Our plasma process chambers have an electrode whose impedance is far from 50 ohm and drifts during a run, so the generator cannot deliver its power into it directly.
We need an automatic RF impedance matching box to bolt between generator and electrode.

1. Volume and cost: 400 a year, at no more than 3,000 dollars each to make, with at most 10,000 dollars of tooling.
2. Duty: take 3 kW at 13.56 MHz continuously from a 50 ohm generator. Match any load of 1 to 5 ohm resistance with -5 to -60 ohm reactance, and follow its drift unattended.
3. Response: any adjustment covers its full range within 4 s. After a power cut the box knows its settings without a reference run.
4. Size and mass: within 380 x 340 x 230 mm, connectors and caps included, and 12 kg.
5. Chamber side: the base sits on the chamber's flat mounting plate, which is larger than the box, with four M6 bolts on a 120 mm square. The electrode connects by an M6 screw at the centre. Two 4 mm plugs for the electrostatic chuck stand 29 mm from it, 60 degrees apart.
6. Cables: an HN plug from above, which may be pulled sideways with 50 N; two SHV plugs with the chuck's 1 kV DC; a two-pole latching plug with 24 V, 3 A at most; D-sub 25 for the tool, D-sub 9 for serial data, D-sub 25 for a hand controller.
7. Surroundings: clean room air at 5 to 40 C. There is no cooling water.
8. Safety: emissions to CISPR 11. Taking off any cover that can come off on the chamber must stop the generator.
9. Service: fuses and the zero of the match sensing are reached with all covers on.
10. Maker: an RF equipment firm with machining, sheet metal, electronics assembly and test. Its suppliers offer castings, mouldings, extrusions, ceramics, plating, gears, springs, cable sets and catalogue RF parts.

---

**1. What the load asks of the circuit**

At 50 ohm, 3 kW means √(3000 × 50) = 387 V and 7.7 A rms. In a 1 ohm load it means √(3000/1) = 55 A. The output side is therefore a heavy-current job and the input side is not.

A shunt capacitor followed by a series branch can match every load in the brief. The series branch must supply √(R(50 − R)) plus the load's own reactance. That is 7 + 5 = 12 ohm at the low end and 15 + 60 = 75 ohm at the high end. The shunt must act as 7.1 ohm for a 1 ohm load and 16.7 ohm for 5 ohm.

**2. A fixed coil and two vacuum capacitors**

- A roller coil could tune the series branch, but its sliding contact would carry 55 A. At an assumed 5 milliohm it would burn 55² × 0.005 = 15 W at one point. I fix the coil and vary capacitors.
- The coil has five turns on an 86 mm mean diameter at 20 mm pitch, about 1.31 microhenry or 112 ohm. A 50 to 500 pF capacitor in series subtracts 235 to 23 ohm. The brief needs 100 to 37 ohm, or 117 to 317 pF.
- The tune capacitor sees up to 55 × 100 × √2 = 7.8 kV peak, against 9 kV working. This leaves out the coil's legs and the straps: 15 ohm more would use up the margin, so their reactance must be measured, and the coil shortened if need be.
- An air capacitor of 317 pF with 6 mm gaps (1.3 kV/mm, under half of what air stands) needs 0.215 m² of plate. With half-discs of 120 mm diameter, 1 mm thick, that is 38 gaps, about 266 mm long. Its motor and insulated drive add 124 mm in line, and 390 mm does not fit the box. The vacuum type is 80 mm long.
- The load capacitor is 150 to 1500 pF. At 1500 pF it is 7.8 ohm, so a 1 ohm load needs 0.7 ohm (8 nH) of series inductance to bring it to 7.1. The earth strap supplies this; I estimate about 3 ohm for it.

**3. Where the 55 A runs**

Current at this frequency keeps to a skin about 18 micrometres deep, so surface counts and thickness does not.

- The coil is 12 mm copper tube with a 1 mm wall. About 1.47 m of it gives 0.037 ohm, or 112 W at 55 A. I allow 145 W, because current crowds between turns. A 6 mm tube would have half the surface. The tube stays bare, since a plating bath would be trapped in it.
- Straps are 1.52 mm copper, silver plated except for the earth strap. That one is 60 mm wide and tinned, as its foot lies on aluminium. It lands on the base beside the output, so the heavy return current stays in the base.
- The output stud is silvered brass, keyed by its 30 mm hexagon in a PTFE insulator. It stands 23 mm clear of the edge of the 80 mm base opening.

**4. Turning a shaft that is at 8 kV**

The tune capacitor's driven end is at about 55 × (112 − 7) × √2 = 8.2 kV peak to earth. A PTFE coupling leaves 20 mm between the metal shaft ends, and its four half-depth slits take up misalignment.

Each capacitor needs 0.2 N m. A NEMA 17 stepper of 0.4 N m drives it directly, without a reduction.

Motor, drive, capacitor and its rear support measure about 225 mm in line, screw heads included. Standing upright they would use nearly all of the 230 mm height, with no room for the output. They lie flat.

**5. Knowing the setting after a power cut**

A multi-turn absolute encoder would do, but a ten-turn potentiometer is cheaper and reads directly. It must never meet its own stops before the capacitor does. A 30-tooth pinion and a 40-tooth wheel turn it 7.5 times for the capacitor's ten.

**6. Two bays, so that the electronics stay quiet**

A partition 87.5 mm from the front separates control and RF. Motors and potentiometers pass through it into the control bay, and each motor bracket closes its window.

The match detector sits in its own shield around the input line. The shield's two lips, with six screws, carry the generator's return current to the partition. A PTFE bush centres the line in the transformer.

**7. Air in, RF kept inside**

I allow 200 W of loss. For a 10 K air rise that asks 200/(1.13 × 1005 × 10) = 0.018 m³/s, about 63 m³/h. A 120 mm fan on the left panel blows across tune capacitor and coil.

Air leaves by 960 holes of 4 mm in top, rear and end, 12,060 mm² in all. The fan's 224 inlet holes are 5.5 mm for less resistance, with an earthed screen behind the fan. Panels stay bare so that the seams conduct.

**8. A case without tooling**

The tooling limit rules out a die-cast case. All aluminium sheet is 5052-H32, 1.9 mm, with one bend radius. M3 screws enter clinched nuts.

The DC inlet, fuse holders and D-subs sit on or behind a 70 mm flange of the front panel, and show through openings in the end panel. The end panel can thus come off without disturbing their wiring; only the chuck's jacks come off with it.

**9. One tuning unit, built twice**

Both capacitors use the same bracket, carrier, pillar, supports, pinion, wheel and coupling. Each 8 mm carrier rests on its bracket and a pillar, so the top cover lifts off without props.

**How the pieces are made**

- Panels, partition, shield, filter plate, brackets: laser cut, deburred, bent; holes near bends drilled afterwards. Flange ends have 2 mm reliefs.
- Carriers and capacitor supports: sawn from stock, drilled. Pillars: turned and tapped.
- Pinions (brass) and wheels (acetal): turned and hobbed, with hubs below the tooth roots.
- Couplings, bush, insulator: turned PTFE, milled where slit or pocketed.
- Line and stud: turned brass, silvered. Transformer screen: turned brass, bare.
- Boards: FR4, etched and assembled.
- Straps: laser cut, the earth and output straps bent, all tumbled to round the edges and plated.
- Coil: wound, ends pressed flat and pierced.
- Bought: capacitors, motors, potentiometers, fan, switches, thermostat, connectors, fuse holders, fasteners, printed warning labels.

**Order of assembly**

1. Press nuts, studs and standoffs into each sheet before it is fitted.
2. Fit output insulator, stud and chuck contacts to the base; solder and tie the chuck leads.
3. Fit the fan panel, then the partition with its detector board.
4. Build each tuning unit on the bench, lower it in, push it forward through the partition and screw it down.
5. Fit shield, jack and line; then the coil.
6. Hold the wired front panel 100 mm off, plug in the leads from the case, screw the panel on, then plug in the motors from above.
7. Push the chuck leads onto the filter on the end panel, and fit that panel.
8. Stick a warning label on the top cover and one on the rear panel, close top and rear, set the detector's zero, test into a dummy load.

**Check against the brief**

1. Cost and tooling: not costed; parts, labour and tooling still have to be priced at 400 a year. Sheet and bar stock, shared tuning parts and potentiometers serve them.
2. Duty and match range: covered by calculation; heating, match and tracking to be tested. The 1 ohm end depends on the earth strap's inductance and the tune capacitor's voltage margin, and tracking on the controller's firmware, which is not part of this design and must be written before the box can run unattended.
3. Full range in 4 s: to be tested. It needs 150 rev/min; the motor has twice the torque at standstill. Settings after a power cut: met by the potentiometers.
4. Size: met, 343 x 308 x 208 mm over screw heads, jack and caps. Mass: met, 10 kg.
5. Chamber side: met, with M6 nuts on 120 mm, an M6 thread in the output stud and two 4 mm sockets at 29 mm and 60 degrees.
6. Connectors: met. Side pull: to be tested. Taken at the jack, 17 mm above the shield roof, 50 N makes 0.85 N m; on a 31 mm width less two nut holes that is about 63 MPa, against roughly 190 MPa yield. A cable that leaves its plug higher up bends the roof more, and at about 51 mm it reaches yield: the plug's length has to be settled, and the roof thickened if the plug is that long. Supply: two motors, at 5 W and 3 W of shaft work each, and a 5 W fan take about 21 W, 0.9 A, before logic and driver losses; to be tested. Chuck path at 1 kV: to be tested.
7. Room temperature on air alone: to be tested at 40 C. A thermostat opens the stop loop at 70 C.
8. CISPR 11: to be tested. Covers: met; top, rear and end each have an interlock. Front, fan and end panels are also screwed from under the base, so only top and rear can come off on the chamber.
9. Service: met. Fuses are reached from the end, and two trimmers through 4 mm holes in front.

Trade-offs I accept: the output is limited to 60 A, so loads below 3000/60² = 0.83 ohm get less than 3 kW. Two hazards I do not accept, and they stay open. The coil runs hot, by my estimate 75 K above the air. In a 40 C room that is 115 C, which burns a hand that reaches in just after the top or rear cover comes off. The chuck's 1 kV can also still be on its bare solder pins and filter board, as the interlocks stop only the generator. Both covers therefore carry a yellow label, 80 x 50 mm, that warns of heat and high voltage and says to stop the generator, switch off the chuck supply and let the coil cool before opening. It only warns: whoever ignores it still meets both dangers. Before release the coil needs a guard against touch, the solder pins need insulating caps and the filter board needs a cover, none of which is in the model yet. The buyer must also be asked whether the stop loop can switch off the chuck supply. Work behind the front, fan or end panel means taking the box off the chamber.

design.py (build123d, millimetres) builds the pieces and their assembly, and ends with product, the parts list, where each made piece names the folder of its shop programs. Its other words: bodies: what moves as one, the first standing still; joins: how the copies of a body hold; joints: a tree, each at 0 in the pose drawn; holds_by: the pair that keeps a setting, or hand, or load; loose: taken away before the rest moves; stops: copies that meet at the end of a range; couples: gears, screws, belts and cables; cables: drawn only; order: each copy with the way it comes from, and how far; show: about six seconds of the product at work; part_of: the larger machine; yearly: how many are made in a year; spec: the ratings, loads, sizes and flows of such a product; harnesses: wires and cables with their ends, holds and runs, cut to length. Part 1 of 2:

FILE: design.py
"""Automatic RF impedance matching box, 3 kW at 13.56 MHz: an L network with two motor-driven vacuum capacitors."""
from math import acos, cos, degrees, pi, radians, tan

from build123d import *


# Case, measured from its lower front left corner
L, W, H = 320, 300, 200
T = 1.9  # all aluminium sheet, and its inside bend radius
FLANGE, WIDE_FLANGE, SOCKET_FLANGE = 15, 19, 70
EDGE, WIDE_EDGE = 7.5, 11.5  # screw lines from the case's edges
RELIEF, NOTCH, CORNER = 2, 2 * T + 1, 2
LONG_FLANGE = (15.5, 312)
FLANGE_GAP = (72, 88.5)  # lets the partition through
END_FOOT, FRONT_RETURN, REAR_RETURN = (16, 283), (11, 184.5), (60, 184.5)
PARTITION = 87.5  # its RF side
ROW_X, FRONT_X, COLUMN_Z, SHORT_COLUMN_Z = range(35, 286, 50), range(40, 281, 80), range(26, 177, 50), range(26, 177, 75)
LEFT_Y, END_Y = (32, 110, 160, 210, 260), (33.5, 113.5, 163.5, 213.5, 263.5)
VENT, VENT_PITCH, VENT_ROW = 4, 12, 6
TOP_VENTS, REAR_VENTS, END_VENTS = (115.5, 100, 10, 32), (17.5, 90, 24, 16, 1), (93.5, 92.5, 16, 16)  # corner, columns, rows, shifted row
CLEAR = {2.5: 2.9, 3: 3.4, 4: 4.5, 5: 5.5, 6: 6.6}
CLINCH = {3: (4.2, 6.3, 1.5), 6: (8.7, 11, 4)}  # self-clinching nuts: shank, body, height
FLAT_HEAD = 5.2

# Front panel and the boards on it
BOARD, POST, POST_D = 1.6, 10, 5.4
LOW_Z, MID_Z, HIGH_Z = 27, 111, 126
DRIVER_POSTS = [(x, z) for x in (30, 80, 100) for z in (LOW_Z, HIGH_Z)]
CONTROL_POSTS = [(125, LOW_Z), (191, LOW_Z), *[(x, MID_Z) for x in (125, 172, 252, 306)]]
REMOTE_POSTS, CLIP_POSTS = [(306, LOW_Z), (306, 74)], [(120, HIGH_Z), (281, HIGH_Z)]
CLIP_SCREWS, CLIP_REACH, CLIP_BORE, CLIP_WALL = [(247.5, 143.5), (172, 175)], 9, 3.4, 1.2
TRIMMERS, TRIMMER_HOLE = [(286, 112.5), (296, 112.5)], 4
CONTROL_BOARD, DRIVER_BOARD = (119, 21, 314, 119), (24, 21, 106, 132)  # x, z to x, z

# Sockets on the end panel (y, z), their windows in it, and their cut-outs behind it
INLET, INLET_WINDOW, INLET_BODY, INLET_CHEEK = (26.5, 167.5), (20.5, 14.5), (11, 7), 1.5
FUSES, FUSE_HEAD, FUSE_THREAD, FUSE_DEPTH = [(16.5, 145.5), (36.5, 145.5)], 16, 12, 26
INTERFACE, SIGNAL, REMOTE, REMOTE_X = (48.5, 87.5), (48.5, 35.5), (18, 50.5), 315
DSUB = {25: (47.04, 38.4, 41.3), 9: (24.99, 16.4, 19.3)}  # IEC 60807-3: post spacing, lengths of front and rear shell
DSUB_FLANGE, DSUB_BACK, DSUB_BACK_W, DSUB_PLAY, DSUB_FOOT = 0.8, 4, 10.7, 0.7, 2.5
DSUB_THREAD, DSUB_HOLE = (2.845, 0.635), 3.1  # 4-40 UNC
HV_JACKS, HV_WINDOW, HV_HOLES, HV_FLANGE = [(229.5, 55.5), (229.5, 30.5)], 20.5, 12.7, 2
HV_BARREL, HV_LENGTH, HV_TAIL = 9.6, 19, 2
FILTER_SCREWS = [(120, 73.5), (120, 28.5), (229.5, 76), (287.5, 51), (287.5, 26)]
FILTER_PLATE, FILTER_EAR, FILTER_POST, FILTER_OUT = (98, 10, 280, 86), (294, 58.5), 16, 127
FILTER_BOARD, FILTER_POSTS = (100, 14, 250, 72), [(y, z) for y in (105, 245) for z in (19, 67)]

# RF input and detector
INPUT_X, INPUT_Y, INPUT_HOLE, INPUT_HOLES = 160, 65, 27, 23
SHIELD_X, SHIELD_Y = (123, 213.5), 33
SHORT_POST, LONG_POST, SWITCH_POST = 8, 12, 16
LINE_Z, LINE_D, LINE_TAIL, LINE_TAP, LINE_DRILL, PIN_D, PIN_HOLE, TOMMY = 155, 8, 6, 9, 12, 3, 3.1, 85
BUSH_BORE, BUSH_SLEEVE, BUSH_NOSE, BUSH_FLANGE, BUSH_ENDS = 8.2, 12, 18, 24, (-10, 5.7, 14)
SHIELD = (SHIELD_X[0] - 8, 126, SHIELD_X[1] + 8, H - LONG_POST)
SHIELD_FRONT, LIP, LIP_X, PLUG_SLOT = SHIELD_Y - 10, 13, (INPUT_X - 33, INPUT_X + 33), (26.5, 20)
LIP_SCREWS = [(INPUT_X + x, z) for x in (-24, 0, 24) for z in (SHIELD[1] + T - EDGE, SHIELD[3] - EDGE)]
DETECTOR_BOARD, DETECTOR_POSTS = (124, 129, 217, 173), [(130, 150), (208, 150)]
DETECTOR_Y, DETECTOR_BORE = PARTITION - SHORT_POST, BUSH_SLEEVE + 0.4
SCREEN_D, SCREEN_H, SCREEN_FLOOR, SCREEN_GROOVE, SCREEN_GAP = 28, 8, 0.8, (14, 26), 1

# Interlock switches under the top and behind the rear and end panels; thermostat and feed-through plate on the partition
SWITCH_X, SWITCH_Z, END_SWITCH_Z, SWITCH_INSET = 295, 40, 50, 20
THERMOSTAT, THERMOSTAT_D, THERMOSTAT_HOLES = (170, 98), 15, 24
FEED, FEED_PITCH, FEED_HOLES = (25, 50), 5, 38
SWITCH_HOLES, SWITCH_SIZE = [(-11.1, 5.15), (11.1, -5.15)], (28, 16, 10.3)
PLUNGER, PLUNGER_D, OVERTRAVEL = (-6, 0, SWITCH_SIZE[2] / 2), 4, 1.5

UNIT_X = LOAD_X, TUNE_X = 267.5, 77.5
HANGER_X, HANGER_Y, FOOT_X, FOOT_Y, TIP_HOLE = (-25, 25), (100, 250), (-22.5, 22.5), 133, 5
CARRIER_W, CARRIER_T, CARRIER_Y = 70, 8, (92, 292)
CARRIER_Z = H - T - CARRIER_T
PILLAR_Y, PILLAR_D, PILLAR_TAP, PILLAR_DRILL = 285, 10, 10, 13
AXIS_Z, BRACKET_Z, BRACKET_X, BRACKET_ROWS = 145, 90, (-28.5, 28.5), (105, 160)
MOTOR, MOTOR_LENGTH, MOTOR_PILOT, MOTOR_HOLES, MOTOR_TAP = 42.3, 38, 22, 31, 4.5  # NEMA 17
MOTOR_SOCKET, MOTOR_WINDOW, WINDOW_Z = (MOTOR / 2 + 5, 34), (45, 78), 135  # the socket's mouth from axis and face
MOTOR_SHAFT, MOTOR_FLAT, POT_SHAFT, POT_FLAT, POT_BUSH, POT_LENGTH = 5, 2, 6.35, 2.7, 9.5, 19
MODULE, PINION_TEETH, WHEEL_TEETH, BACKLASH = 1, 30, 40, 0.1
GEAR_Y, HUB_D, HUB, FACE, SPIGOT, DRIVE_D, DRIVE_PLAY = 96.5, 22, 7, 6, 16, 12, 0.05
SET_SCREW = 8  # M3, on the shaft's flat, with thread locker
POT_Z = AXIS_Z - MODULE * (PINION_TEETH + WHEEL_TEETH) / 2
COUPLING_D, COUPLING_L, SOCKET, BOLT_HOLE, BOLT_SEAT, SPOT_FACE = 24, 44, 12, 3.1, 10, 9
SLIT, SLITS = 1.5, {28: 0, 24: 180, 20: 90, 16: 270}  # height and side
COUPLING_Y = GEAR_Y + HUB + FACE + SPIGOT - SOCKET
COUPLING_BOLTS = (SOCKET / 2, COUPLING_L - SOCKET / 2)
CAP_D, CAP_L, CAP_HOLES, CAP_NOSE, CAP_TURNS = 64, 80, 34, 18, 10
SUPPORT, SUPPORT_X, SUPPORT_TAP, SUPPORT_DRILL, SUPPORT_SINK, SUPPORT_HEAD = (60, 35, 12), (-22, 22), 12, 15, 9.4, 8.96
SLEEVE_D, INSERT_D, INSERT_L = 8, 8, 10
STRAP_Y, STRAP_T, STRAP_W, PAD = 172, 1.52, 20, 50
CAP_X, UPPER, LOWER = (-CAP_HOLES / 2, CAP_HOLES / 2), AXIS_Z + CAP_HOLES / 2, AXIS_Z - CAP_HOLES / 2
CAP_Y = STRAP_Y + STRAP_T
CAP_END = CAP_Y + CAP_L
SUPPORT_Y = (STRAP_Y - SUPPORT[2] / 2, CAP_END + STRAP_T + SUPPORT[2] / 2)
EARTH_W, EARTH_FOOT, EARTH_STUD_Y = 60, 25, 241

# Series coil, 1.3 microhenry (112 ohm): 9 kV peak on the tune capacitor at 60 A
TUBE, TUBE_WALL, COIL_R, COIL_PITCH, COIL_TURNS = 12, 1, 43, 20, 5
COIL_LEG, COIL_FLAT, COIL_EYE = 60, 24, 10
COIL_IN = (224, LINE_Z)
COIL_OUT = (COIL_IN[0] - COIL_PITCH * COIL_TURNS, LINE_Z - 2 * (COIL_LEG - COIL_EYE))

# Output, sunk into the base, and the fan on the left panel, which blows in along the coil
OUTPUT, OUTPUT_HOLE, MOUNT_HOLES, OUTPUT_W = (160, 195), 80, 120, 30
CUP_D, CUP_H, CUP_ROOF, CUP_RIM, CUP_RIM_T, CUP_STUDS = 92, 29, 14, 120, 6, 53
STUD_D, STUD_GRIP, STUD_FLATS, STUD_COLLAR, STUD_COLLAR_H = 16, 0.08, 30, 34, 13
POCKET, POCKET_PLAY, POCKET_R = 8, 0.2, 2.1
STUD_SHANK = CUP_ROOF + 0.3  # stands proud, so that the strap bears on metal
STUD_Z = T + CUP_H - CUP_ROOF
CONTACT_R, CONTACT_ANGLES, CONTACT_PIN = 29, (0, -60), 8
LEAD_POST, LEAD_POST_H, LEAD_NECK, LEAD_TIE = (250, 175), 60, 9, 50
FAN, FAN_SIZE, FAN_T, FAN_HOLES, FAN_VENT, FAN_VENT_PITCH, FAN_SCREEN = (193, 120), 120, 25, 105, 5.5, 7.5, 0.8
FAN_VENTS = (FAN[0] - 6.75 * FAN_VENT_PITCH, FAN[1] - 7.5 * VENT_ROW, 14, 16, 0, FAN_VENT_PITCH)
FAN_CLIP, PARTITION_CLIP = (180, 28), (235, 70)

# Ways that a piece's z axis can point
UP, DOWN, FRONT, BACK, RIGHT = Rot(0, 0, 0), Rot(180, 0, 0), Rot(90, 0, 0), Rot(-90, 0, 0), Plane.YZ.location
LEFT, QUARTER, CUT = RIGHT * DOWN, Rot(0, 0, 90), Mode.SUBTRACT


def seats(way, xs, ys, zs):
    return [Pos(x, y, z) * way for x in xs for y in ys for z in zs]


def at_y(way, y, points):
    return [Pos(x, y, z) * way for x, z in points]


def at_x(way, x, points):
    return [Pos(x, y, z) * way for y, z in points]


def pair(middle, apart):
    return [middle - apart / 2, middle + apart / 2]


def square(centre, side):
    return [(centre[0] + u * side / 2, centre[1] + v * side / 2) for v in (-1, 1) for u in (-1, 1)]


def on_units(offsets):
    return [x + dx for x in UNIT_X for dx in offsets]


def switch_holes(n, z):
    return [SWITCHES[n] * Pos(u, v, z) for u, v in SWITCH_HOLES]


def posts(socket, ways):
    return [(socket[0], socket[1] + side * DSUB[ways][0] / 2) for side in (-1, 1)]


# Each sheet is drawn flat on its own xy plane, and stands here in the case.
HOME = {
    "Base": UP, "Top cover": Pos(0, 0, H - T), "Front panel": Pos(0, T, 0) * FRONT, "Rear panel": Pos(0, W, 0) * FRONT,
    "End panel": Pos(L - T, 0, 0) * RIGHT, "Fan panel": RIGHT, "Partition": Pos(0, PARTITION, 0) * FRONT,
    "Filter plate": Pos(L - 2 * T, 0, 0) * RIGHT, "Detector shield": Pos(0, SHIELD_FRONT, 0) * FRONT,
}
# Screwed seams: M3 screws pass the first piece and enter clinch nuts in the second.
SEAMS = {
    ("Top cover-1", "Fan panel-1"): seats(UP, [EDGE], LEFT_Y, [H]),
    ("Top cover-1", "Partition-1"): seats(UP, ROW_X, [PARTITION - EDGE], [H]),
    ("Front panel-1", "Top cover-1"): seats(FRONT, FRONT_X, [0], [H - EDGE]),
    ("Front panel-1", "Fan panel-1"): seats(FRONT, [EDGE], [0], SHORT_COLUMN_Z),
    ("Rear panel-1", "Top cover-1"): seats(BACK, ROW_X, [W], [H - EDGE]),
    ("Rear panel-1", "Fan panel-1"): seats(BACK, [EDGE], [W], COLUMN_Z),
    ("Rear panel-1", "Base-1"): seats(BACK, ROW_X, [W], [WIDE_EDGE]),
    ("End panel-1", "Top cover-1"): seats(RIGHT, [L], END_Y, [H - EDGE]),
    ("End panel-1", "Rear panel-1"): seats(RIGHT, [L], [W - WIDE_EDGE], COLUMN_Z[1:]),
    ("End panel-1", "Partition-1"): seats(RIGHT, [L], [PARTITION - EDGE], COLUMN_Z),
    ("End panel-1", "Front panel-1"): seats(RIGHT, [L], [SOCKET_FLANGE - EDGE], SHORT_COLUMN_Z) + seats(RIGHT, [L], [EDGE], SHORT_COLUMN_Z[1:2]),
    ("End panel-1", "Filter plate-1"): at_x(RIGHT, L, FILTER_SCREWS),
    ("Fan panel-1", "Partition-1"): seats(LEFT, [0], [PARTITION - EDGE], SHORT_COLUMN_Z),
    ("RF input jack-1", "Detector shield-1"): [Pos(*p, SHIELD[3] + T) for p in square((INPUT_X, INPUT_Y), INPUT_HOLES)],
    ("Partition-1", "Detector shield-1"): at_y(BACK, PARTITION, LIP_SCREWS),
    ("Thermostat-1", "Partition-1"): seats(FRONT, pair(THERMOSTAT[0], THERMOSTAT_HOLES), [PARTITION - 2 * T], THERMOSTAT[1:]),
    ("Feed-through plate-1", "Partition-1"): seats(FRONT, FEED[:1], [PARTITION - 2 * T], pair(FEED[1], FEED_HOLES)),
    **{("Partition-1", f"Motor bracket-{n}"): seats(FRONT, [x + dx for dx in BRACKET_X], [PARTITION - T], BRACKET_ROWS)
       for n, x in enumerate(UNIT_X, 1)},
}
BASE_SEAMS = {  # countersunk from below
    ("Base-1", "Front panel-1"): seats(DOWN, FRONT_X, [EDGE], [0]),
    ("Base-1", "Partition-1"): seats(DOWN, FRONT_X, [PARTITION - EDGE], [0]),
    ("Base-1", "Fan panel-1"): seats(DOWN, [EDGE], LEFT_Y[::2], [0]),
    ("Base-1", "End panel-1"): seats(DOWN, [L - EDGE], END_Y[::2], [0]),
}
NUT_SEAMS = SEAMS | BASE_SEAMS
HANGERS = seats(UP, on_units(HANGER_X), HANGER_Y, [H])
FRONT_POSTS = DRIVER_POSTS + CONTROL_POSTS + REMOTE_POSTS + CLIP_POSTS
PANEL_POSTS = posts(INTERFACE, 25) + posts(SIGNAL, 9)
SWITCHES = {
    1: Pos(SWITCH_X, PARTITION - SWITCH_POST, H - SWITCH_INSET) * FRONT,
    2: Pos(SWITCH_POST, W - SWITCH_INSET, SWITCH_Z) * RIGHT * Rot(0, 0, -90),
    3: Pos(L - SWITCH_INSET, PARTITION - SWITCH_POST, END_SWITCH_Z) * FRONT * Rot(0, 0, -90),
}
EARTH_STUDS = seats(UP, pair(LOAD_X, CAP_HOLES), [EARTH_STUD_Y], [0])
HV_SCREWS = [p for jack in HV_JACKS for p in square(jack, HV_HOLES)]
CUP_HOLES = [Rot(0, 0, a) * Pos(CUP_STUDS, 0) for a in range(45, 360, 90)]
CONTACTS = [Rot(0, 0, a) * Pos(CONTACT_R, 0) for a in CONTACT_ANGLES]
LABEL, LABELS = (80, 50, 0.2), [Pos(62, 190, H), Pos(160, W, 52) * BACK]  # on top cover and rear panel, clear of vents and screws


# ---- Features that several pieces share ----

def disc(d, z0, z1, mode=Mode.ADD):
    with Locations((0, 0, (z0 + z1) / 2)):
        Cylinder(d / 2, z1 - z0, mode=mode)


def slab(w, h, z0, z1, mode=Mode.ADD):
    with Locations((0, 0, (z0 + z1) / 2)):
        Box(w, h, z1 - z0, mode=mode)


def hexagon(flats, z0, z1, mode=Mode.ADD):
    with BuildSketch(Plane.XY.offset(z0)) as outline:
        RegularPolygon(flats / 2, 6, major_radius=False)
    extrude(outline.sketch, z1 - z0, mode=mode)


def sheet(x0, y0, x1, y1, inset=0, corner=0, t=T):
    with BuildSketch() as outline:
        with Locations(((x0 + x1) / 2, (y0 + y1) / 2)):
            Rectangle(x1 - x0 - 2 * inset, y1 - y0 - 2 * inset)
        if corner:
            fillet(outline.vertices().group_by(Axis.Y)[-1], corner)
    extrude(outline.sketch, t)


def fold(start, end, height, t=T, wing=0, wall=UP):
    """A flange with its reliefs. The sheet lies left of start to end; a negative height folds down; wings close box corners.
    A lip on another flange names the place of that wall."""
    along, up, foot = Vector(end) - Vector(start), Vector(0, 0, height).normalized(), 2 * t + 1
    inward = Vector(0, 0, 1).cross(along).normalized()
    plane = Plane(wall * Plane(Vector(start) + along / 2 + (0, 0, t if height < 0 else 0), inward, inward.cross(up)).location)
    with Locations(plane * Pos(foot / 2, t / 2)):
        Box(foot, t, along.length + 2 * RELIEF, mode=CUT)
    with BuildSketch(plane) as section:
        with BuildLine():
            Polyline((2 * t, 0), (foot, 0), (foot, t), (2 * t, t))
            Polyline((0, 2 * t), (0, abs(height)), (t, abs(height)), (t, 2 * t))
            for radius in t, 2 * t:
                CenterArc((2 * t, 2 * t), radius, 180, 90)
        make_face()
    extrude(section.sketch, along.length / 2, both=True)
    if wing:
        with Locations(plane * Pos(t / 2, (abs(height) + foot) / 2)):
            Box(t, abs(height) - foot, along.length + 2 * wing)


def pan(x0, y0, x1, y1, height, wing=0):
    sheet(x0, y0, x1, y1, inset=NOTCH)
    fold((x0 + NOTCH, y0), (x1 - NOTCH, y0), height, wing=wing)
    fold((x1, y0 + NOTCH), (x1, y1 - NOTCH), height, wing=wing)
    fold((x1 - NOTCH, y1), (x0 + NOTCH, y1), height, wing=wing)
    fold((x0, y1 - NOTCH), (x0, y0 + NOTCH), height, wing=wing)


def on(name, places):
    """Places in the case, as the sheet of that name sees them."""
    return Locations(*[HOME[name].inverse() * p for p in places])


def pierce(name, places, d):
    with on(name, places):
        disc(d, -2 * T, T, CUT)


def window(name, place, w, h):
    with BuildSketch(Plane(HOME[name].inverse() * place)) as outline:
        RectangleRounded(w, h, 1)
    extrude(outline.sketch, 2 * T, both=True, mode=CUT)


def seam_holes(name):
    if screws := [p for (first, _), row in SEAMS.items() if first == f"{name}-1" for p in row]:
        pierce(name, screws, CLEAR[3])
    if nuts := [p for (_, second), row in NUT_SEAMS.items() if second == f"{name}-1" for p in row]:
        pierce(name, nuts, CLINCH[3][0])


def staggered(x, y, columns, rows, shifted=0, pitch=VENT_PITCH):
    return [(x + pitch * (i + (j % 2 == shifted) / 2), y + j * VENT_ROW) for j in range(rows) for i in range(columns)]


def vents(points, d=VENT):
    with Locations(*points):
        disc(d, 0, T, CUT)


def teeth(count):
    """An involute spur gear of 20 degrees, on top of its hub."""
    pitch, pressure = MODULE * count / 2, radians(20)
    base, root, tip = pitch * cos(pressure), pitch - 1.25 * MODULE, pitch + MODULE

    def flank(r, side):
        roll = acos(min(1, base / r))
        half = (pi * MODULE / 2 - BACKLASH) / (2 * pitch) + tan(pressure) - pressure - tan(roll) + roll
        return Vector(r, 0).rotate(Axis.Z, side * degrees(half))

    with BuildSketch() as tooth:
        with BuildLine():
            for side in (-1, 1):
                Polyline((0, 0), flank(root, side), flank(pitch - 0.85 * MODULE, side))
                ThreePointArc(flank(pitch - 0.85 * MODULE, side), flank(pitch, side), flank(tip, side))
            ThreePointArc(flank(tip, -1), (tip, 0), flank(tip, 1))
        make_face()
    with BuildSketch(Plane.XY.offset(HUB)) as wheel:
        Circle(root)
        with PolarLocations(0, count):
            add(tooth.sketch)
    extrude(wheel.sketch, FACE)


def capacitor_pad():
    RectangleRounded(PAD, PAD, (PAD - CAP_HOLES) / 2)
    Circle(CAP_NOSE / 2 + 1, mode=CUT)
    with GridLocations(CAP_HOLES, CAP_HOLES, 2, 2):
        Circle(CLEAR[5] / 2, mode=CUT)


def strap_arm(start, end, width=STRAP_W):
    SlotCenterPoint((Vector(start) + Vector(end)) / 2, end, width)


# ---- Case ----

def make_top_cover():
    with BuildPart() as part:
        sheet(0, T, L - T, W - T)
        fold((L - T, T), (L - T, FLANGE_GAP[0]), -FLANGE)
        fold((L - T, FLANGE_GAP[1]), (L - T, W - T), -FLANGE)
        fold((LONG_FLANGE[0], T), (LONG_FLANGE[1], T), -FLANGE)
        fold((LONG_FLANGE[1], W - T), (LONG_FLANGE[0], W - T), -FLANGE)
        seam_holes("Top cover")
        pierce("Top cover", HANGERS, CLEAR[4])
        pierce("Top cover", seats(UP, SHIELD_X, [SHIELD_Y], [H]), CLEAR[3])
        pierce("Top cover", seats(UP, on_units(FOOT_X), [FOOT_Y], [H]), TIP_HOLE)
        pierce("Top cover", [Pos(INPUT_X, INPUT_Y, H)], INPUT_HOLE)
        vents(staggered(*TOP_VENTS))
    return part.part


def make_front_panel():
    name = "Front panel"
    with BuildPart() as part:
        sheet(0, T, L - T, H, corner=CORNER)
        fold((LONG_FLANGE[0], T), (L - T, T), -FLANGE)
        fold((L - T, FRONT_RETURN[0]), (L - T, FRONT_RETURN[1]), -SOCKET_FLANGE)
        seam_holes(name)
        pierce(name, at_y(FRONT, -T, FRONT_POSTS), POST_D)
        pierce(name, at_y(FRONT, -T, CLIP_SCREWS), CLEAR[4])
        pierce(name, at_y(FRONT, -T, TRIMMERS), TRIMMER_HOLE)
        pierce(name, at_x(RIGHT, L, FUSES), FUSE_THREAD + 0.2)
        pierce(name, at_x(RIGHT, L, PANEL_POSTS), DSUB_HOLE)
        window(name, Pos(L, *INLET) * RIGHT * Pos(0, INLET_CHEEK / 2), INLET_BODY[0] + 0.8, INLET_BODY[1] + INLET_CHEEK + 0.6)
        window(name, Pos(L, *REMOTE) * RIGHT, 10.5, DSUB[25][0] + 7)
        for socket, ways in (INTERFACE, 25), (SIGNAL, 9):
            window(name, Pos(L, *socket) * RIGHT, DSUB_BACK_W + DSUB_PLAY, DSUB[ways][2] + DSUB_PLAY)
        with on(name, [Pos(L, SOCKET_FLANGE, END_SWITCH_Z - PLUNGER[0]) * RIGHT]):  # the end interlock's plunger passes here
            slab(16, 10, -2 * T, 0, CUT)
    return part.part


def make_rear_panel():
    with BuildPart() as part:
        sheet(0, 0, L - T, H, corner=CORNER)
        fold((L - T, REAR_RETURN[0]), (L - T, REAR_RETURN[1]), WIDE_FLANGE)
        seam_holes("Rear panel")
        vents(staggered(*REAR_VENTS))
    return part.part


def make_end_panel():
    name = "End panel"
    with BuildPart() as part:
        sheet(0, T, W, H, corner=CORNER)
        fold((END_FOOT[0], T), (FLANGE_GAP[0], T), -FLANGE)
        fold((FLANGE_GAP[1], T), (END_FOOT[1], T), -FLANGE)
        seam_holes(name)
        pierce(name, at_x(RIGHT, L, FUSES), FUSE_HEAD + 1)
        window(name, Pos(L, *INLET) * RIGHT, *INLET_WINDOW)
        window(name, Pos(L, *REMOTE) * RIGHT, 10.5, DSUB[25][0] + 7)
        for socket, ways in (INTERFACE, 25), (SIGNAL, 9):
            window(name, Pos(L, *socket) * RIGHT, 18.5, round(DSUB[ways][0]) + 11)
        for jack in HV_JACKS:
            window(name, Pos(L, *jack) * RIGHT, HV_WINDOW, HV_WINDOW)
        vents(staggered(*END_VENTS))
    return part.part


def make_fan_panel():
    with BuildPart() as part:
        pan(T, T, W - T, H - T, FLANGE)
        seam_holes("Fan panel")
        pierce("Fan panel", at_x(LEFT, 0, square(FAN, FAN_HOLES)), CLEAR[4])
        pierce("Fan panel", switch_holes(2, T - SWITCH_POST), CLINCH[3][0])
        pierce("Fan panel", at_x(LEFT, 0, [FAN_CLIP]), CLEAR[4])
        vents(staggered(*FAN_VENTS), FAN_VENT)
    return part.part


def make_base():
    with BuildPart() as part:
        sheet(0, 0, L, W - T)
        fold((LONG_FLANGE[1], W - T), (LONG_FLANGE[0], W - T), WIDE_FLANGE)
        seam_holes("Base")
        with Locations(*[p for row in BASE_SEAMS.values() for p in row], *seats(DOWN, UNIT_X, [PILLAR_Y], [0])):
            CounterSinkHole(CLEAR[3] / 2, FLAT_HEAD / 2, T, 90)
        pierce("Base", [Pos(*OUTPUT)], OUTPUT_HOLE)
        pierce("Base", [Pos(*p) for p in square(OUTPUT, MOUNT_HOLES)], CLINCH[6][0])  # the chamber's M6 bolts
        pierce("Base", [Pos(*OUTPUT) * p for p in CUP_HOLES] + [Pos(*LEAD_POST)], 4)
        pierce("Base", EARTH_STUDS, 5)
    return part.part


def make_partition():
    name = "Partition"
    with BuildPart() as part:
        pan(T, T, L - T, H - T, FLANGE)
        with Locations((0, T), (0, H - T)):  # room for the fan panel's flanges
            slab(2 * LONG_FLANGE[0], 2 * NOTCH, 0, FLANGE, CUT)
        seam_holes(name)
        pierce(name, [Pos(INPUT_X, INPUT_Y, H)], INPUT_HOLE)
        pierce(name, at_y(BACK, PARTITION, DETECTOR_POSTS) + switch_holes(1, T - SWITCH_POST) + switch_holes(3, T - SWITCH_POST), CLINCH[3][0])
        pierce(name, at_y(BACK, PARTITION, [(INPUT_X, LINE_Z)]), BUSH_NOSE + 0.3)
        pierce(name, at_y(BACK, PARTITION, [THERMOSTAT]), THERMOSTAT_D + 1)
        pierce(name, at_y(BACK, PARTITION, [PARTITION_CLIP]), CLEAR[4])
        window(name, Pos(FEED[0], PARTITION, FEED[1]) * BACK, 8, 5 * FEED_PITCH + 1)
        for x in UNIT_X:
            window(name, Pos(x, PARTITION, WINDOW_Z) * BACK, *MOTOR_WINDOW)
    return part.part


def make_detector_shield():
    """The lips of roof and floor are screwed to the partition: they are the return of the RF input."""
    name = "Detector shield"
    with BuildPart() as part:
        pan(*SHIELD, SHIELD_FRONT - PARTITION + 0.3, wing=NOTCH - T - 0.2)
        for z in SHIELD[1], SHIELD[3] - T:
            fold((LIP_X[1], PARTITION - T), (LIP_X[0], PARTITION - T), -LIP, wall=HOME[name].inverse() * Pos(0, 0, z))
        seam_holes(name)
        pierce(name, seats(UP, SHIELD_X, [SHIELD_Y], [SHIELD[3]]), CLINCH[3][0])
        pierce(name, [Pos(INPUT_X, INPUT_Y, SHIELD[3])], 16)
        with on(name, [Pos(SHIELD[2], PARTITION, SHIELD[1])]):  # the board's plug passes here
            slab(2 * PLUG_SLOT[0], 2 * PLUG_SLOT[1], 0, T, CUT)
    return part.part


def make_filter_plate():
    y0, z0, y1, z1 = FILTER_PLATE
    with BuildPart() as part:
        sheet(y0, z0, y1, z1)
        sheet(y0, z0, *FILTER_EAR)
        fold((y1, z1), (y0, z1), -FLANGE)
        seam_holes("Filter plate")
        pierce("Filter plate", at_x(RIGHT, L, FILTER_POSTS), CLINCH[3][0])
        pierce("Filter plate", at_x(RIGHT, L, HV_JACKS), 10)
        pierce("Filter plate", at_x(RIGHT, L, HV_SCREWS), CLEAR[2.5])
    return part.part


# ---- Tuning units ----

def make_motor_bracket():
    top = CARRIER_Z - AXIS_Z
    with BuildPart() as part:
        sheet(-CARRIER_W / 2, BRACKET_Z - AXIS_Z, CARRIER_W / 2, top)
        fold((CARRIER_W / 2, top), (-CARRIER_W / 2, top), PARTITION - FOOT_Y - EDGE)
        disc(MOTOR_PILOT + 0.2, 0, T, CUT)  # NEMA 17 seat
        with GridLocations(MOTOR_HOLES, MOTOR_HOLES, 2, 2):
            disc(CLEAR[3], 0, T, CUT)
        with Locations((0, POT_Z - AXIS_Z)):
            disc(POT_BUSH + 0.2, 0, T, CUT)
        with Locations(*[(x, z - AXIS_Z) for x in BRACKET_X for z in BRACKET_ROWS]):
            disc(CLINCH[3][0], 0, T, CUT)
        with Locations(*seats(BACK, FOOT_X, [top], [PARTITION + T - FOOT_Y])):
            disc(CLEAR[3], -T, 0, CUT)
    return part.part


def make_carrier():
    with BuildPart() as part:
        sheet(-CARRIER_W / 2, CARRIER_Y[0], CARRIER_W / 2, CARRIER_Y[1], t=CARRIER_T)
        with Locations(*seats(UP, HANGER_X, HANGER_Y, [CARRIER_T])):
            Hole(4 / 2)
        with Locations(*seats(UP, FOOT_X, [FOOT_Y], [CARRIER_T])):
            Hole(3 / 2)
        with Locations(*seats(UP, SUPPORT_X, SUPPORT_Y, [CARRIER_T]), (0, PILLAR_Y, CARRIER_T)):
            CounterSinkHole(CLEAR[4] / 2, SUPPORT_SINK / 2, counter_sink_angle=90)
    return part.part


def make_pillar():
    """Stands on the base under a carrier's rear end, so that the top cover can come off."""
    high = CARRIER_Z - T
    with BuildPart() as part:
        disc(PILLAR_D, 0, high)
        for end, screw, core in (UP, 3, 2.5), (Pos(0, 0, high) * DOWN, 4, 3.3):
            with Locations(end):
                disc(screw, 0, PILLAR_TAP, CUT)
                disc(core, 0, PILLAR_DRILL, CUT)
    return part.part


def make_capacitor_support():
    """Inserts bear on the carrier and sleeves on the strap, so no screw clamps PTFE."""
    wide, high, thick = SUPPORT
    with BuildPart() as part:
        slab(wide, thick, -high, 0)
        with Locations(*seats(UP, SUPPORT_X, [0], [0])):
            disc(INSERT_D, -SUPPORT_TAP, 0, CUT)
            disc(6.8, -SUPPORT_DRILL, 0, CUT)
        with Locations(*seats(FRONT, CAP_X, [0], [UPPER - CARRIER_Z])):
            Hole(SLEEVE_D / 2)
    return part.part


def make_gear(count, bore, spigot=0):
    with BuildPart() as part:
        disc(HUB_D, 0, HUB)
        teeth(count)
        if spigot:
            disc(DRIVE_D - DRIVE_PLAY, HUB + FACE, HUB + FACE + spigot)
            with Locations(Pos(0, 0, HUB + FACE + spigot - SOCKET / 2) * RIGHT):
                Hole(BOLT_HOLE / 2)
        Hole(bore / 2)
        with Locations(Pos(0, 0, HUB / 2) * RIGHT):  # M3 set screw
            disc(3, 0, HUB_D, CUT)
    return part.part


def make_pinion():
    return make_gear(PINION_TEETH, MOTOR_SHAFT, SPIGOT)


def make_wheel():
    return make_gear(WHEEL_TEETH, POT_SHAFT)


def make_coupling():
    with BuildPart() as part:
        with BuildSketch(Plane.XY.rotated((0, 0, 45))):
            Circle(COUPLING_D / 2)
        extrude(amount=COUPLING_L)
        Hole(DRIVE_D / 2)
        with Locations(*[Rot(0, 0, side) * Pos(COUPLING_D / 2, 0, z) for z, side in SLITS.items()]):
            Box(COUPLING_D, 2 * COUPLING_D, SLIT, mode=CUT)
        with Locations(*[Pos(0, 0, z) * way for z in COUPLING_BOLTS for way in (LEFT, RIGHT)]):
            disc(BOLT_HOLE, 0, COUPLING_D, CUT)
            disc(SPOT_FACE, BOLT_SEAT, COUPLING_D, CUT)
    return part.part


# ---- RF path ----

def make_input_line():
    length = STRAP_Y - INPUT_Y
    with BuildPart() as part:
        disc(LINE_D, -LINE_TAIL, length)
        disc(4, length - LINE_TAP, length, CUT)
        disc(3.3, length - LINE_DRILL, length, CUT)
        with Locations(FRONT, Pos(0, 0, TOMMY) * FRONT):  # the jack's pin, and a tommy bar that holds against the end screw
            Hole(PIN_HOLE / 2)
    return part.part


def make_line_bush():
    with BuildPart() as part:
        disc(BUSH_SLEEVE, BUSH_ENDS[0], 0)
        disc(BUSH_FLANGE, 0, BUSH_ENDS[1])
        disc(BUSH_NOSE, *BUSH_ENDS[1:])
        Hole(BUSH_BORE / 2)
    return part.part


def make_transformer_screen():
    """An earthed cup keeps the line's electric field off the winding. Its inner tube ends short of the board, or it would be a shorted turn."""
    with BuildPart() as part:
        disc(SCREEN_D, 0, SCREEN_H)
        disc(SCREEN_GROOVE[1], SCREEN_FLOOR, SCREEN_H, CUT)
        disc(SCREEN_GROOVE[0], 0, SCREEN_H - SCREEN_GAP)
        Hole(DETECTOR_BORE / 2)
    return part.part


def make_input_strap():
    line, coil = (INPUT_X - LOAD_X, LINE_Z - AXIS_Z), (COIL_IN[0] - LOAD_X, LINE_Z - AXIS_Z)
    with BuildPart() as part:
        with BuildSketch():
            strap_arm((0, coil[1]), coil)
            strap_arm(coil, line, LINE_D + 4)
            capacitor_pad()
            for point, screw in (line, 4), (coil, 5):
                with Locations(point):
                    Circle(CLEAR[screw] / 2, mode=CUT)
        extrude(amount=STRAP_T)
    return part.part


def make_coil_strap():
    x, coil = (PAD - OUTPUT_W) / 2, (COIL_OUT[0] - TUNE_X, COIL_OUT[1] - AXIS_Z)
    with BuildPart() as part:
        with BuildSketch():
            strap_arm((x, 0), (x, coil[1]), OUTPUT_W)
            strap_arm((x, coil[1]), coil)
            capacitor_pad()
            with Locations(coil):
                Circle(CLEAR[5] / 2, mode=CUT)
        extrude(amount=STRAP_T)
    return part.part


def make_earth_strap():
    """Leads the load capacitor's current down to the base, beside the output. It is tinned, as its foot lies on aluminium."""
    low, half, stud = T - AXIS_Z, EARTH_W / 2, CAP_END + STRAP_T - EARTH_STUD_Y
    with BuildPart() as part:
        with BuildSketch() as outline:
            with Locations((0, low / 2)):
                Rectangle(EARTH_W, -low)
            fillet(outline.vertices().group_by(Axis.Y)[-1], 3)
            capacitor_pad()
        extrude(amount=STRAP_T)
        fold((-half, low), (half, low), EARTH_FOOT, STRAP_T)
        with BuildSketch(Plane.XZ.offset(-low)):  # open slots slide onto the studs
            for x in CAP_X:
                strap_arm((x, stud), (x, EARTH_FOOT + 1), CLEAR[5])
        extrude(amount=-STRAP_T, mode=CUT)
    return part.part


def make_output_strap():
    """Drops beside the coil, and runs under it to the stud."""
    low, half = STUD_Z + STUD_SHANK - AXIS_Z, OUTPUT_W / 2
    stud = (OUTPUT[0] - TUNE_X, CAP_END + STRAP_T - OUTPUT[1])
    with BuildPart() as part:
        with BuildSketch():
            with Locations((0, low / 2)):
                Rectangle(OUTPUT_W, -low)
            capacitor_pad()
        extrude(amount=STRAP_T)
        fold((-half, low), (half, low), OUTPUT_W, STRAP_T)
        with BuildSketch(Plane.XZ.offset(-low)):
            strap_arm((0, OUTPUT_W), stud, OUTPUT_W)
            with Locations(stud):
                Circle(CLEAR[6] / 2, mode=CUT)
        extrude(amount=-STRAP_T)
    return part.part


def make_coil():
    """Wound about z; both ends are pressed flat and pierced for M5. It stays bare, as a plating bath would be trapped in it."""
    flat_w, round_leg = pi * (TUBE - TUBE_WALL) / 2 + TUBE_WALL, COIL_LEG - COIL_FLAT - 1.2 * TUBE
    with BuildPart() as leg:
        disc(TUBE, 0, round_leg)
        disc(TUBE - 2 * TUBE_WALL, 0, round_leg, CUT)
        with BuildSketch(Plane.XY.offset(round_leg)):
            Circle(TUBE / 2)
        with BuildSketch(Plane.XY.offset(COIL_LEG - COIL_FLAT)) as flat:
            SlotOverall(flat_w, 2 * TUBE_WALL, rotation=90)
        loft()
        extrude(flat.sketch, COIL_FLAT)
        with Locations(Pos(0, 0, COIL_LEG - COIL_EYE) * RIGHT):
            Hole(CLEAR[5] / 2)
    with BuildPart() as part:
        with BuildLine():
            Helix(COIL_PITCH, COIL_PITCH * COIL_TURNS, COIL_R, lefthand=True)
        with BuildSketch(Plane(Pos(COIL_R, 0) * BACK)):
            Circle(TUBE / 2)
            Circle(TUBE / 2 - TUBE_WALL, mode=CUT)
        sweep(is_frenet=True)
        with Locations(Pos(COIL_R, 0) * BACK, Pos(COIL_R, 0, COIL_PITCH * COIL_TURNS) * FRONT):
            add(leg.part)
    return part.part


def make_output_insulator():
    with BuildPart() as part:
        disc(CUP_RIM, 0, CUP_RIM_T)
        disc(CUP_D, 0, CUP_H)
        disc(OUTPUT_HOLE, 0, CUP_H - CUP_ROOF, CUT)
        with BuildSketch(Plane.XY.offset(CUP_H - CUP_ROOF)) as pocket:  # keys the stud's hexagon
            RegularPolygon((STUD_FLATS + POCKET_PLAY) / 2, 6, major_radius=False, rotation=90)
            fillet(pocket.vertices(), POCKET_R)
        extrude(amount=POCKET, mode=CUT)
        Hole(STUD_D / 2)
        with Locations(*CUP_HOLES):
            Hole(CLEAR[4] / 2)
        with Locations(*CONTACTS):
            Hole(6 / 2)
    return part.part


def make_output_stud():
    """The hexagon sits in the insulator's pocket, and takes a spanner below it."""
    with BuildPart() as part:
        hexagon(STUD_FLATS, -STUD_COLLAR_H, POCKET)
        disc(STUD_COLLAR, -STUD_COLLAR_H, POCKET, Mode.INTERSECT)
        disc(STUD_D + STUD_GRIP, 0, STUD_SHANK)
        Hole(6 / 2)  # M6 through: the strap's screw above, the chamber's below
    return part.part


# ---- Boards ----

def make_board(outline, holes, flip=-1):
    """Bare board about its lower left corner in the case; flip is -1 where its y runs downward."""
    u0, v0, u1, v1 = outline
    with BuildPart() as part:
        with BuildSketch():
            with Locations(((u1 - u0) / 2, flip * (v1 - v0) / 2)):
                Rectangle(u1 - u0, v1 - v0)
            for d, points in holes.items():
                with Locations(*[(u - u0, flip * (v - v0)) for u, v in points]):
                    Circle(d / 2, mode=CUT)
        extrude(amount=BOARD)
    return part.part


def make_control_board():
    return make_board(CONTROL_BOARD, {3.2: CONTROL_POSTS + REMOTE_POSTS})


def make_driver_board():
    return make_board(DRIVER_BOARD, {3.2: DRIVER_POSTS})


def make_detector_board():
    return make_board(DETECTOR_BOARD, {3.2: DETECTOR_POSTS, DETECTOR_BORE: [(INPUT_X, LINE_Z)]}, flip=1)


def make_filter_board():
    return make_board(FILTER_BOARD, {3.2: FILTER_POSTS, HV_TAIL + 0.15: HV_JACKS})


# ---- Bought units ----

def make_capacitor():
    with BuildPart() as part:
        disc(CAP_D - 4, 0, CAP_L)
        disc(CAP_D, 15, CAP_L - 15)
        disc(CAP_NOSE, -14, 0)
        disc(DRIVE_D, -14, 10, CUT)
        with GridLocations(CAP_HOLES, CAP_HOLES, 2, 2):
            disc(5, 0, 12, CUT)
            disc(5, CAP_L - 12, CAP_L, CUT)
    return part.part


def make_capacitor_shaft():
    tip = COUPLING_Y + COUPLING_L - SOCKET - CAP_Y
    with BuildPart() as part:
        disc(DRIVE_D - DRIVE_PLAY, tip, 10)
        with Locations(Pos(0, 0, tip + SOCKET / 2) * RIGHT):
            Hole(BOLT_HOLE / 2)
    return part.part


def make_motor():
    with BuildPart() as part:
        slab(MOTOR, MOTOR, -MOTOR_LENGTH, 0)
        chamfer(part.edges().filter_by(Axis.Z), 4)
        disc(MOTOR_PILOT, 0, 2)
        with Locations(Pos(0, -MOTOR_SOCKET[0], -MOTOR_SOCKET[1]) * FRONT):  # JST PH
            slab(12, 6.5, -6, 0)
            slab(10, 4.7, -4.7, 0, CUT)
        disc(MOTOR_SHAFT + 0.04, -30, 2, CUT)
        with GridLocations(MOTOR_HOLES, MOTOR_HOLES, 2, 2):
            disc(3, -MOTOR_TAP, 0, CUT)
    return part.part


def make_shaft(d, flat, inside, outside):
    with BuildPart() as part:
        disc(d - 0.02, -inside, outside)
        with Locations((flat + d / 2, 0)):
            slab(d, d, 9, outside, CUT)
    return part.part


def make_potentiometer():
    with BuildPart() as part:
        disc(22, -POT_LENGTH, 0)
        disc(POT_BUSH, 0, 8)
        disc(POT_SHAFT + 0.04, -10, 8, CUT)
        with GridLocations(5, 0, 3, 1):
            slab(2.5, 0.5, -POT_LENGTH - 4, -POT_LENGTH)
    return part.part


def make_fan():
    with BuildPart() as part:
        slab(FAN_SIZE, FAN_SIZE, 0, FAN_T)
        fillet(part.edges().filter_by(Axis.Z), 6)
        Hole(FAN_SIZE / 2 - 2)
        with PolarLocations(0, 2, 45, 180):
            slab(FAN_SIZE, 5, 0, 3)
        disc(42, 0, 3)
        disc(8, 3, 18)
        with GridLocations(FAN_HOLES, FAN_HOLES, 2, 2):
            Hole(CLEAR[4] / 2)
    return part.part


def make_fan_rotor():
    with BuildPart() as part:
        disc(42, 3.5, FAN_T - 1)
        with Locations(*[Rot(0, 0, k * 360 / 7) * Pos(36, 0, 14) * Rot(35, 0, 0) for k in range(7)]):
            Box(40, 22, 1.5)
        disc(8.1, 3.5, 18, CUT)
    return part.part


def make_fan_screen():  # earthed by the fan's screws
    with BuildPart() as part:
        with BuildSketch():
            RectangleRounded(FAN_SIZE, FAN_SIZE, 6)
            with Locations(*[p for p in GridLocations(7, 7, 16, 16) if p.position.length < FAN_SIZE / 2 - 4]):
                Rectangle(6.3, 6.3, mode=CUT)
            with GridLocations(FAN_HOLES, FAN_HOLES, 2, 2):
                Circle(CLEAR[4] / 2, mode=CUT)
        extrude(amount=FAN_SCREEN)
    return part.part


def make_thermostat():  # its cap looks through the partition at the coil
    with BuildPart() as part:
        with BuildSketch():
            SlotCenterToCenter(THERMOSTAT_HOLES, 9)
            Circle(THERMOSTAT_D / 2 + 2)
        extrude(amount=T)
        disc(THERMOSTAT_D, -4, 9)
        with GridLocations(8, 0, 2, 1):
            slab(0.5, 4.8, 9, 15)
        with GridLocations(THERMOSTAT_HOLES, 0, 2, 1):
            Hole(CLEAR[3] / 2)
    return part.part


def make_feed_through_plate():
    with BuildPart() as part:
        slab(14, FEED_HOLES + 10, 0, T)
        with GridLocations(0, FEED_PITCH, 1, 5):
            disc(3.5, -4, T + 1)
            disc(1, -8, 8 - T)
        with GridLocations(0, FEED_HOLES, 1, 2):
            Hole(CLEAR[3] / 2)
    return part.part


def make_interlock():
    wide, high, thick = SWITCH_SIZE
    with BuildPart() as part:
        slab(wide, high, 0, thick)
        with Locations(Pos(PLUNGER) * BACK):
            disc(PLUNGER_D + 0.1, -OVERTRAVEL, high, CUT)
        with Locations(*seats(FRONT, (2, 8), [-high / 2], [thick / 2])):
            slab(0.5, 3, 0, 5)
        with Locations(*SWITCH_HOLES):
            Hole(3.2 / 2)
    return part.part


def make_interlock_plunger():  # its cover holds it down, halfway through its overtravel
    with BuildPart() as part:
        with Locations(Pos(PLUNGER) * BACK):
            disc(PLUNGER_D, 0, SWITCH_INSET - T)
    return part.part


def make_input_jack():
    """HN jack, 3/4-20 UNEF, on a square flange."""
    with BuildPart() as part:
        slab(31, 31, 0, T)
        disc(16.8, 0, 20)
        disc(19.05, 7, 16.5)
        disc(14.6, 5, 20, CUT)
        disc(8, 5, 13)
        disc(1.7, 7, 13, CUT)
        disc(12, -8, 0)
        disc(PIN_D, LINE_Z - LINE_D / 2 - SHIELD[3], 0)
        with GridLocations(INPUT_HOLES, INPUT_HOLES, 2, 2):
            Hole(CLEAR[3] / 2)
    return part.part


def make_hv_jack():
    """SHV jack on a square flange, without its two bayonet studs"""
    with BuildPart() as part:
        slab(17.5, 17.5, 0, HV_FLANGE)
        fillet(part.edges().filter_by(Axis.Z), 2)
        disc(HV_BARREL, -4, HV_LENGTH)
        disc(8.4, 6, HV_LENGTH, CUT)
        disc(1.4, 0, 13)
        disc(HV_TAIL, -FILTER_POST - BOARD - 1.5, 0)  # soldered into the filter board
        with GridLocations(HV_HOLES, HV_HOLES, 2, 2):
            Hole(2.8 / 2)
    return part.part

def make_hv_cap():
    with BuildPart() as part:
        disc(11.8, 4.5, HV_LENGTH)
        disc(13, HV_LENGTH, HV_LENGTH + 1.5)
        disc(HV_BARREL - 0.05, 4.5, HV_LENGTH, CUT)
        disc(7, HV_LENGTH + 1, HV_LENGTH + 1.5, CUT)
    return part.part


def d_shape(length, width, z0, z1, mode=Mode.ADD):
    radius = width / 2 - 1.5
    with BuildSketch(Plane.XY.offset(z0)) as outline:
        Trapezoid(length + 2 * radius * (tan(radians(50)) - 1), width, 80)
        fillet(outline.vertices(), radius)
    extrude(outline.sketch, z1 - z0, mode=mode)


def make_dsub(ways, angled=False):
    spacing, shell, rear = DSUB[ways]
    with BuildPart() as part:
        slab(spacing + 6, 12.5, 0, DSUB_FLANGE)
        fillet(part.edges().filter_by(Axis.Z), 1)
        d_shape(shell, 7.9, DSUB_FLANGE, 6.8)
        d_shape(shell - 1, 6.9, DSUB_FLANGE, 6.8, CUT)
        if angled:  # its foot is screwed and soldered to the control board
            slab(spacing + 6, 12.5, -4, 0)
            with Locations((0, REMOTE[0] - POST - BOARD - DSUB_FOOT / 2)):
                slab(spacing + 6, DSUB_FOOT, -12.5, 0)
            with Locations(*seats(FRONT, (-spacing / 2, spacing / 2), [0], [REMOTE_POSTS[0][0] - REMOTE_X])):
                Hole(CLEAR[3] / 2)
        else:
            d_shape(rear, DSUB_BACK_W, -DSUB_BACK, 0)
        with GridLocations(spacing, 0, 2, 1):
            disc(DSUB_THREAD[0] if angled else DSUB_HOLE, -4, DSUB_FLANGE, CUT)
    return part.part


def make_dsub_insert(ways):
    with BuildPart() as part:
        d_shape(DSUB[ways][1] - 1, 6.9, DSUB_FLANGE, 6.8)
        for row, count in (-1.42, ways // 2 + 1), (1.42, ways // 2):
            with Locations((0, row)), GridLocations(2.77, 0, count, 1):
                disc(1.2, 2, 6.8, CUT)
    return part.part


def make_dsub_cap():
    shell = DSUB[25][1]
    with BuildPart() as part:
        d_shape(shell + 1.8, 9.7, 2.5, 10.5)
        d_shape(shell - 0.04, 7.86, 2.5, 6.8, CUT)
        d_shape(shell - 1, 6.9, 10, 10.5, CUT)
    return part.part


def make_inlet():
    wide, high = INLET_BODY
    with BuildPart() as part:
        slab(wide, high, -11, 9)
        slab(wide + 4, high + 5, -T - 1.5, -T)
        with BuildSketch(Plane.XZ):  # latch wings
            Polygon((-wide / 2 - 1.1, 0), (wide / 2 + 1.1, 0), (wide / 2, 8), (-wide / 2, 8), align=None)
        extrude(amount=2, both=True)
        with Locations((0, high / 2)):  # the plug's catch hooks behind this lip, between two cheeks
            with GridLocations(8, 0, 2, 1):
                slab(2, 2 * INLET_CHEEK, -T, 5)
            slab(6, 2, 2, 6, CUT)
            slab(6, 1, 6, 9, CUT)
        with GridLocations(4.5, 0, 2, 1):
            slab(3.6, 4, 0, 9, CUT)
    return part.part


def make_fuse_holder():
    with BuildPart() as part:
        disc(FUSE_HEAD, 0, 6)
        fillet(part.edges().sort_by(Axis.Z)[-1], 0.8)
        disc(13.5, 5, 6, CUT)
        disc(12.5, 5, 6)
        slab(1.4, 9, 4.5, 6, CUT)
        with PolarLocations(FUSE_HEAD / 2, 4):
            slab(3, 1.2, 5, 6, CUT)
        disc(FUSE_THREAD, -10, 0)
        disc(10.5, -FUSE_DEPTH, 0)
        with GridLocations(0, 7, 1, 2):
            slab(2.8, 0.5, -FUSE_DEPTH - 5, -FUSE_DEPTH)
    return part.part


def make_chuck_contact():  # a 4 mm socket
    with BuildPart() as part:
        hexagon(8, 0, 3)
        disc(6, -CUP_ROOF, 0)
        disc(2, -CUP_ROOF - CONTACT_PIN, 0)
        disc(4, -8, 3, CUT)
    return part.part


def make_ring(outside, bore, length):
    with BuildPart() as part:
        disc(outside, 0, length)
        Hole(bore / 2)
    return part.part


def make_lead_post():  # the chuck's leads are tied in its neck
    with BuildPart() as part:
        disc(LEAD_NECK + 3, 0, LEAD_POST_H)
        disc(LEAD_NECK + 3, LEAD_TIE - 6, LEAD_TIE + 6, CUT)
        disc(LEAD_NECK, 0, LEAD_POST_H)
        disc(4, 0, 15, CUT)
    return part.part


def make_cable_clip():
    with BuildPart() as part:
        with Locations((0, (CLIP_REACH - 5) / 2)):
            slab(9, CLIP_REACH + 5, 0, 2 * CLIP_WALL)
        with Locations(Pos(0, CLIP_REACH, CLIP_BORE / 2 + CLIP_WALL) * RIGHT):
            disc(CLIP_BORE + 2 * CLIP_WALL, -4.5, 4.5)
            Hole(CLIP_BORE / 2)
        Hole(4.3 / 2)
    return part.part


def make_warning_label():  # its print is not drawn
    with BuildPart() as part:
        slab(LABEL[0], LABEL[1], 0, LABEL[2])
    return part.part


# ---- Fasteners ----

SEMS = {3: (8, 0.5, 5.9, 0.7, 5.5, 2), 4: (10, 0.8, 7.6, 1, 7, 2.6), 5: (10, 1, 9.2, 1.3, 8.5, 5), 6: (12, 1.6, 11, 1.5, 10, 6)}


def cross_recess(d, top):
    with PolarLocations(0, 2, 0, 180):
        slab(1.1 * d, 0.25 * d, top - 0.4 * d, top, CUT)


def make_sems(d, length):
    """A screw with captive plain and spring washers: pan head to M4, socket head above."""
    washer, washer_t, spring, spring_t, head, head_h = SEMS[d]
    neck = washer_t + spring_t
    with BuildPart() as part:
        disc(head, neck, neck + head_h)
        fillet(part.edges().sort_by(Axis.Z)[-1], 0.4 * d if d < 5 else 0.5)
        disc(spring, washer_t, neck)
        disc(washer, 0, washer_t)
        disc(d, neck - length, 0)
        if d < 5:
            cross_recess(d, neck + head_h)
        else:
            hexagon(d - 1, neck + head_h / 2, neck + head_h, CUT)
    return part.part


def make_pan_screw(d, length, head, head_h):
    with BuildPart() as part:
        disc(head, 0, head_h)
        fillet(part.edges().sort_by(Axis.Z)[-1], head_h / 2)
        disc(d, -length, 0)
        cross_recess(d, head_h)
    return part.part


def make_flat_screw(d, length, head):
    with BuildPart() as part:
        Cone(d / 2, head / 2, (head - d) / 2, align=(Align.CENTER, Align.CENTER, Align.MAX))
        disc(d, -length, 0)
        hexagon((d + 1) / 2, -d / 2, 0, CUT)
    return part.part


def make_nut(d, flats, height, collar=0):
    with BuildPart() as part:
        hexagon(flats, 0, height)
        if collar:
            disc(0.9 * flats, height, collar)
        Hole(d / 2)
    return part.part


def make_sprung_nut(d, flats, height, washer):
    """A nut on a captive spring washer."""
    with BuildPart() as part:
        disc(washer, 0, height / 5)
        hexagon(flats, height / 5, height)
        Hole(d / 2)
    return part.part


def make_clinch_nut(d):
    shank, body, height = CLINCH[d]
    with BuildPart() as part:
        disc(body, 0, height)
        disc(shank, -0.9, 0)
        Hole(d / 2)
    return part.part


def make_hex_standoff():
    with BuildPart() as part:
        hexagon(6.2, 0, 0.15)  # the head's part that is sunk in the sheet is left out
        disc(POST_D, -POST, 0)
        Hole(3 / 2)
    return part.part


def make_jack_post():
    with BuildPart() as part:
        hexagon(4.75, 0, 5.5)
        disc(DSUB_THREAD[0], -6.3, 0)
        disc(DSUB_THREAD[0], 1, 5.5, CUT)
    return part.part


def make_threaded_pin(d, length, key=0):
    with BuildPart() as part:
        disc(d, -length if key else 0, 0 if key else length)
        chamfer(part.edges().sort_by(Axis.Z)[0 if key else -1], 0.12 * d)
        if key:
            hexagon(key, -2, 0, CUT)
    return part.part


# ---- Where the small parts go: piece, job, places ----

def per_unit(job, way, xs, ys, zs):
    return {(job, n): seats(way, [x + dx for dx in xs], ys, zs) for n, x in enumerate(UNIT_X, 1)}


MOTOR_X, WAVE_WASHER = (-MOTOR_HOLES / 2, MOTOR_HOLES / 2), 0.5
MOTOR_Z, SUNK_Z = [AXIS_Z + z for z in MOTOR_X], H - T - (SUPPORT_SINK - SUPPORT_HEAD) / 2
CLIP_SEATS = at_y(BACK, T, CLIP_SCREWS) + at_y(BACK, POST, CLIP_POSTS) + at_x(RIGHT, T, [FAN_CLIP]) + at_y(FRONT, PARTITION - T, [PARTITION_CLIP])
CLIPS = [p * Rot(0, 0, turn) for p, turn in zip(CLIP_SEATS, (90, 0, 180, 90, 0, 0))]
CLIP_TOPS = [p * Pos(0, 0, 2 * CLIP_WALL) for p in CLIPS]
BOLT_Y = [COUPLING_Y + z for z in COUPLING_BOLTS]
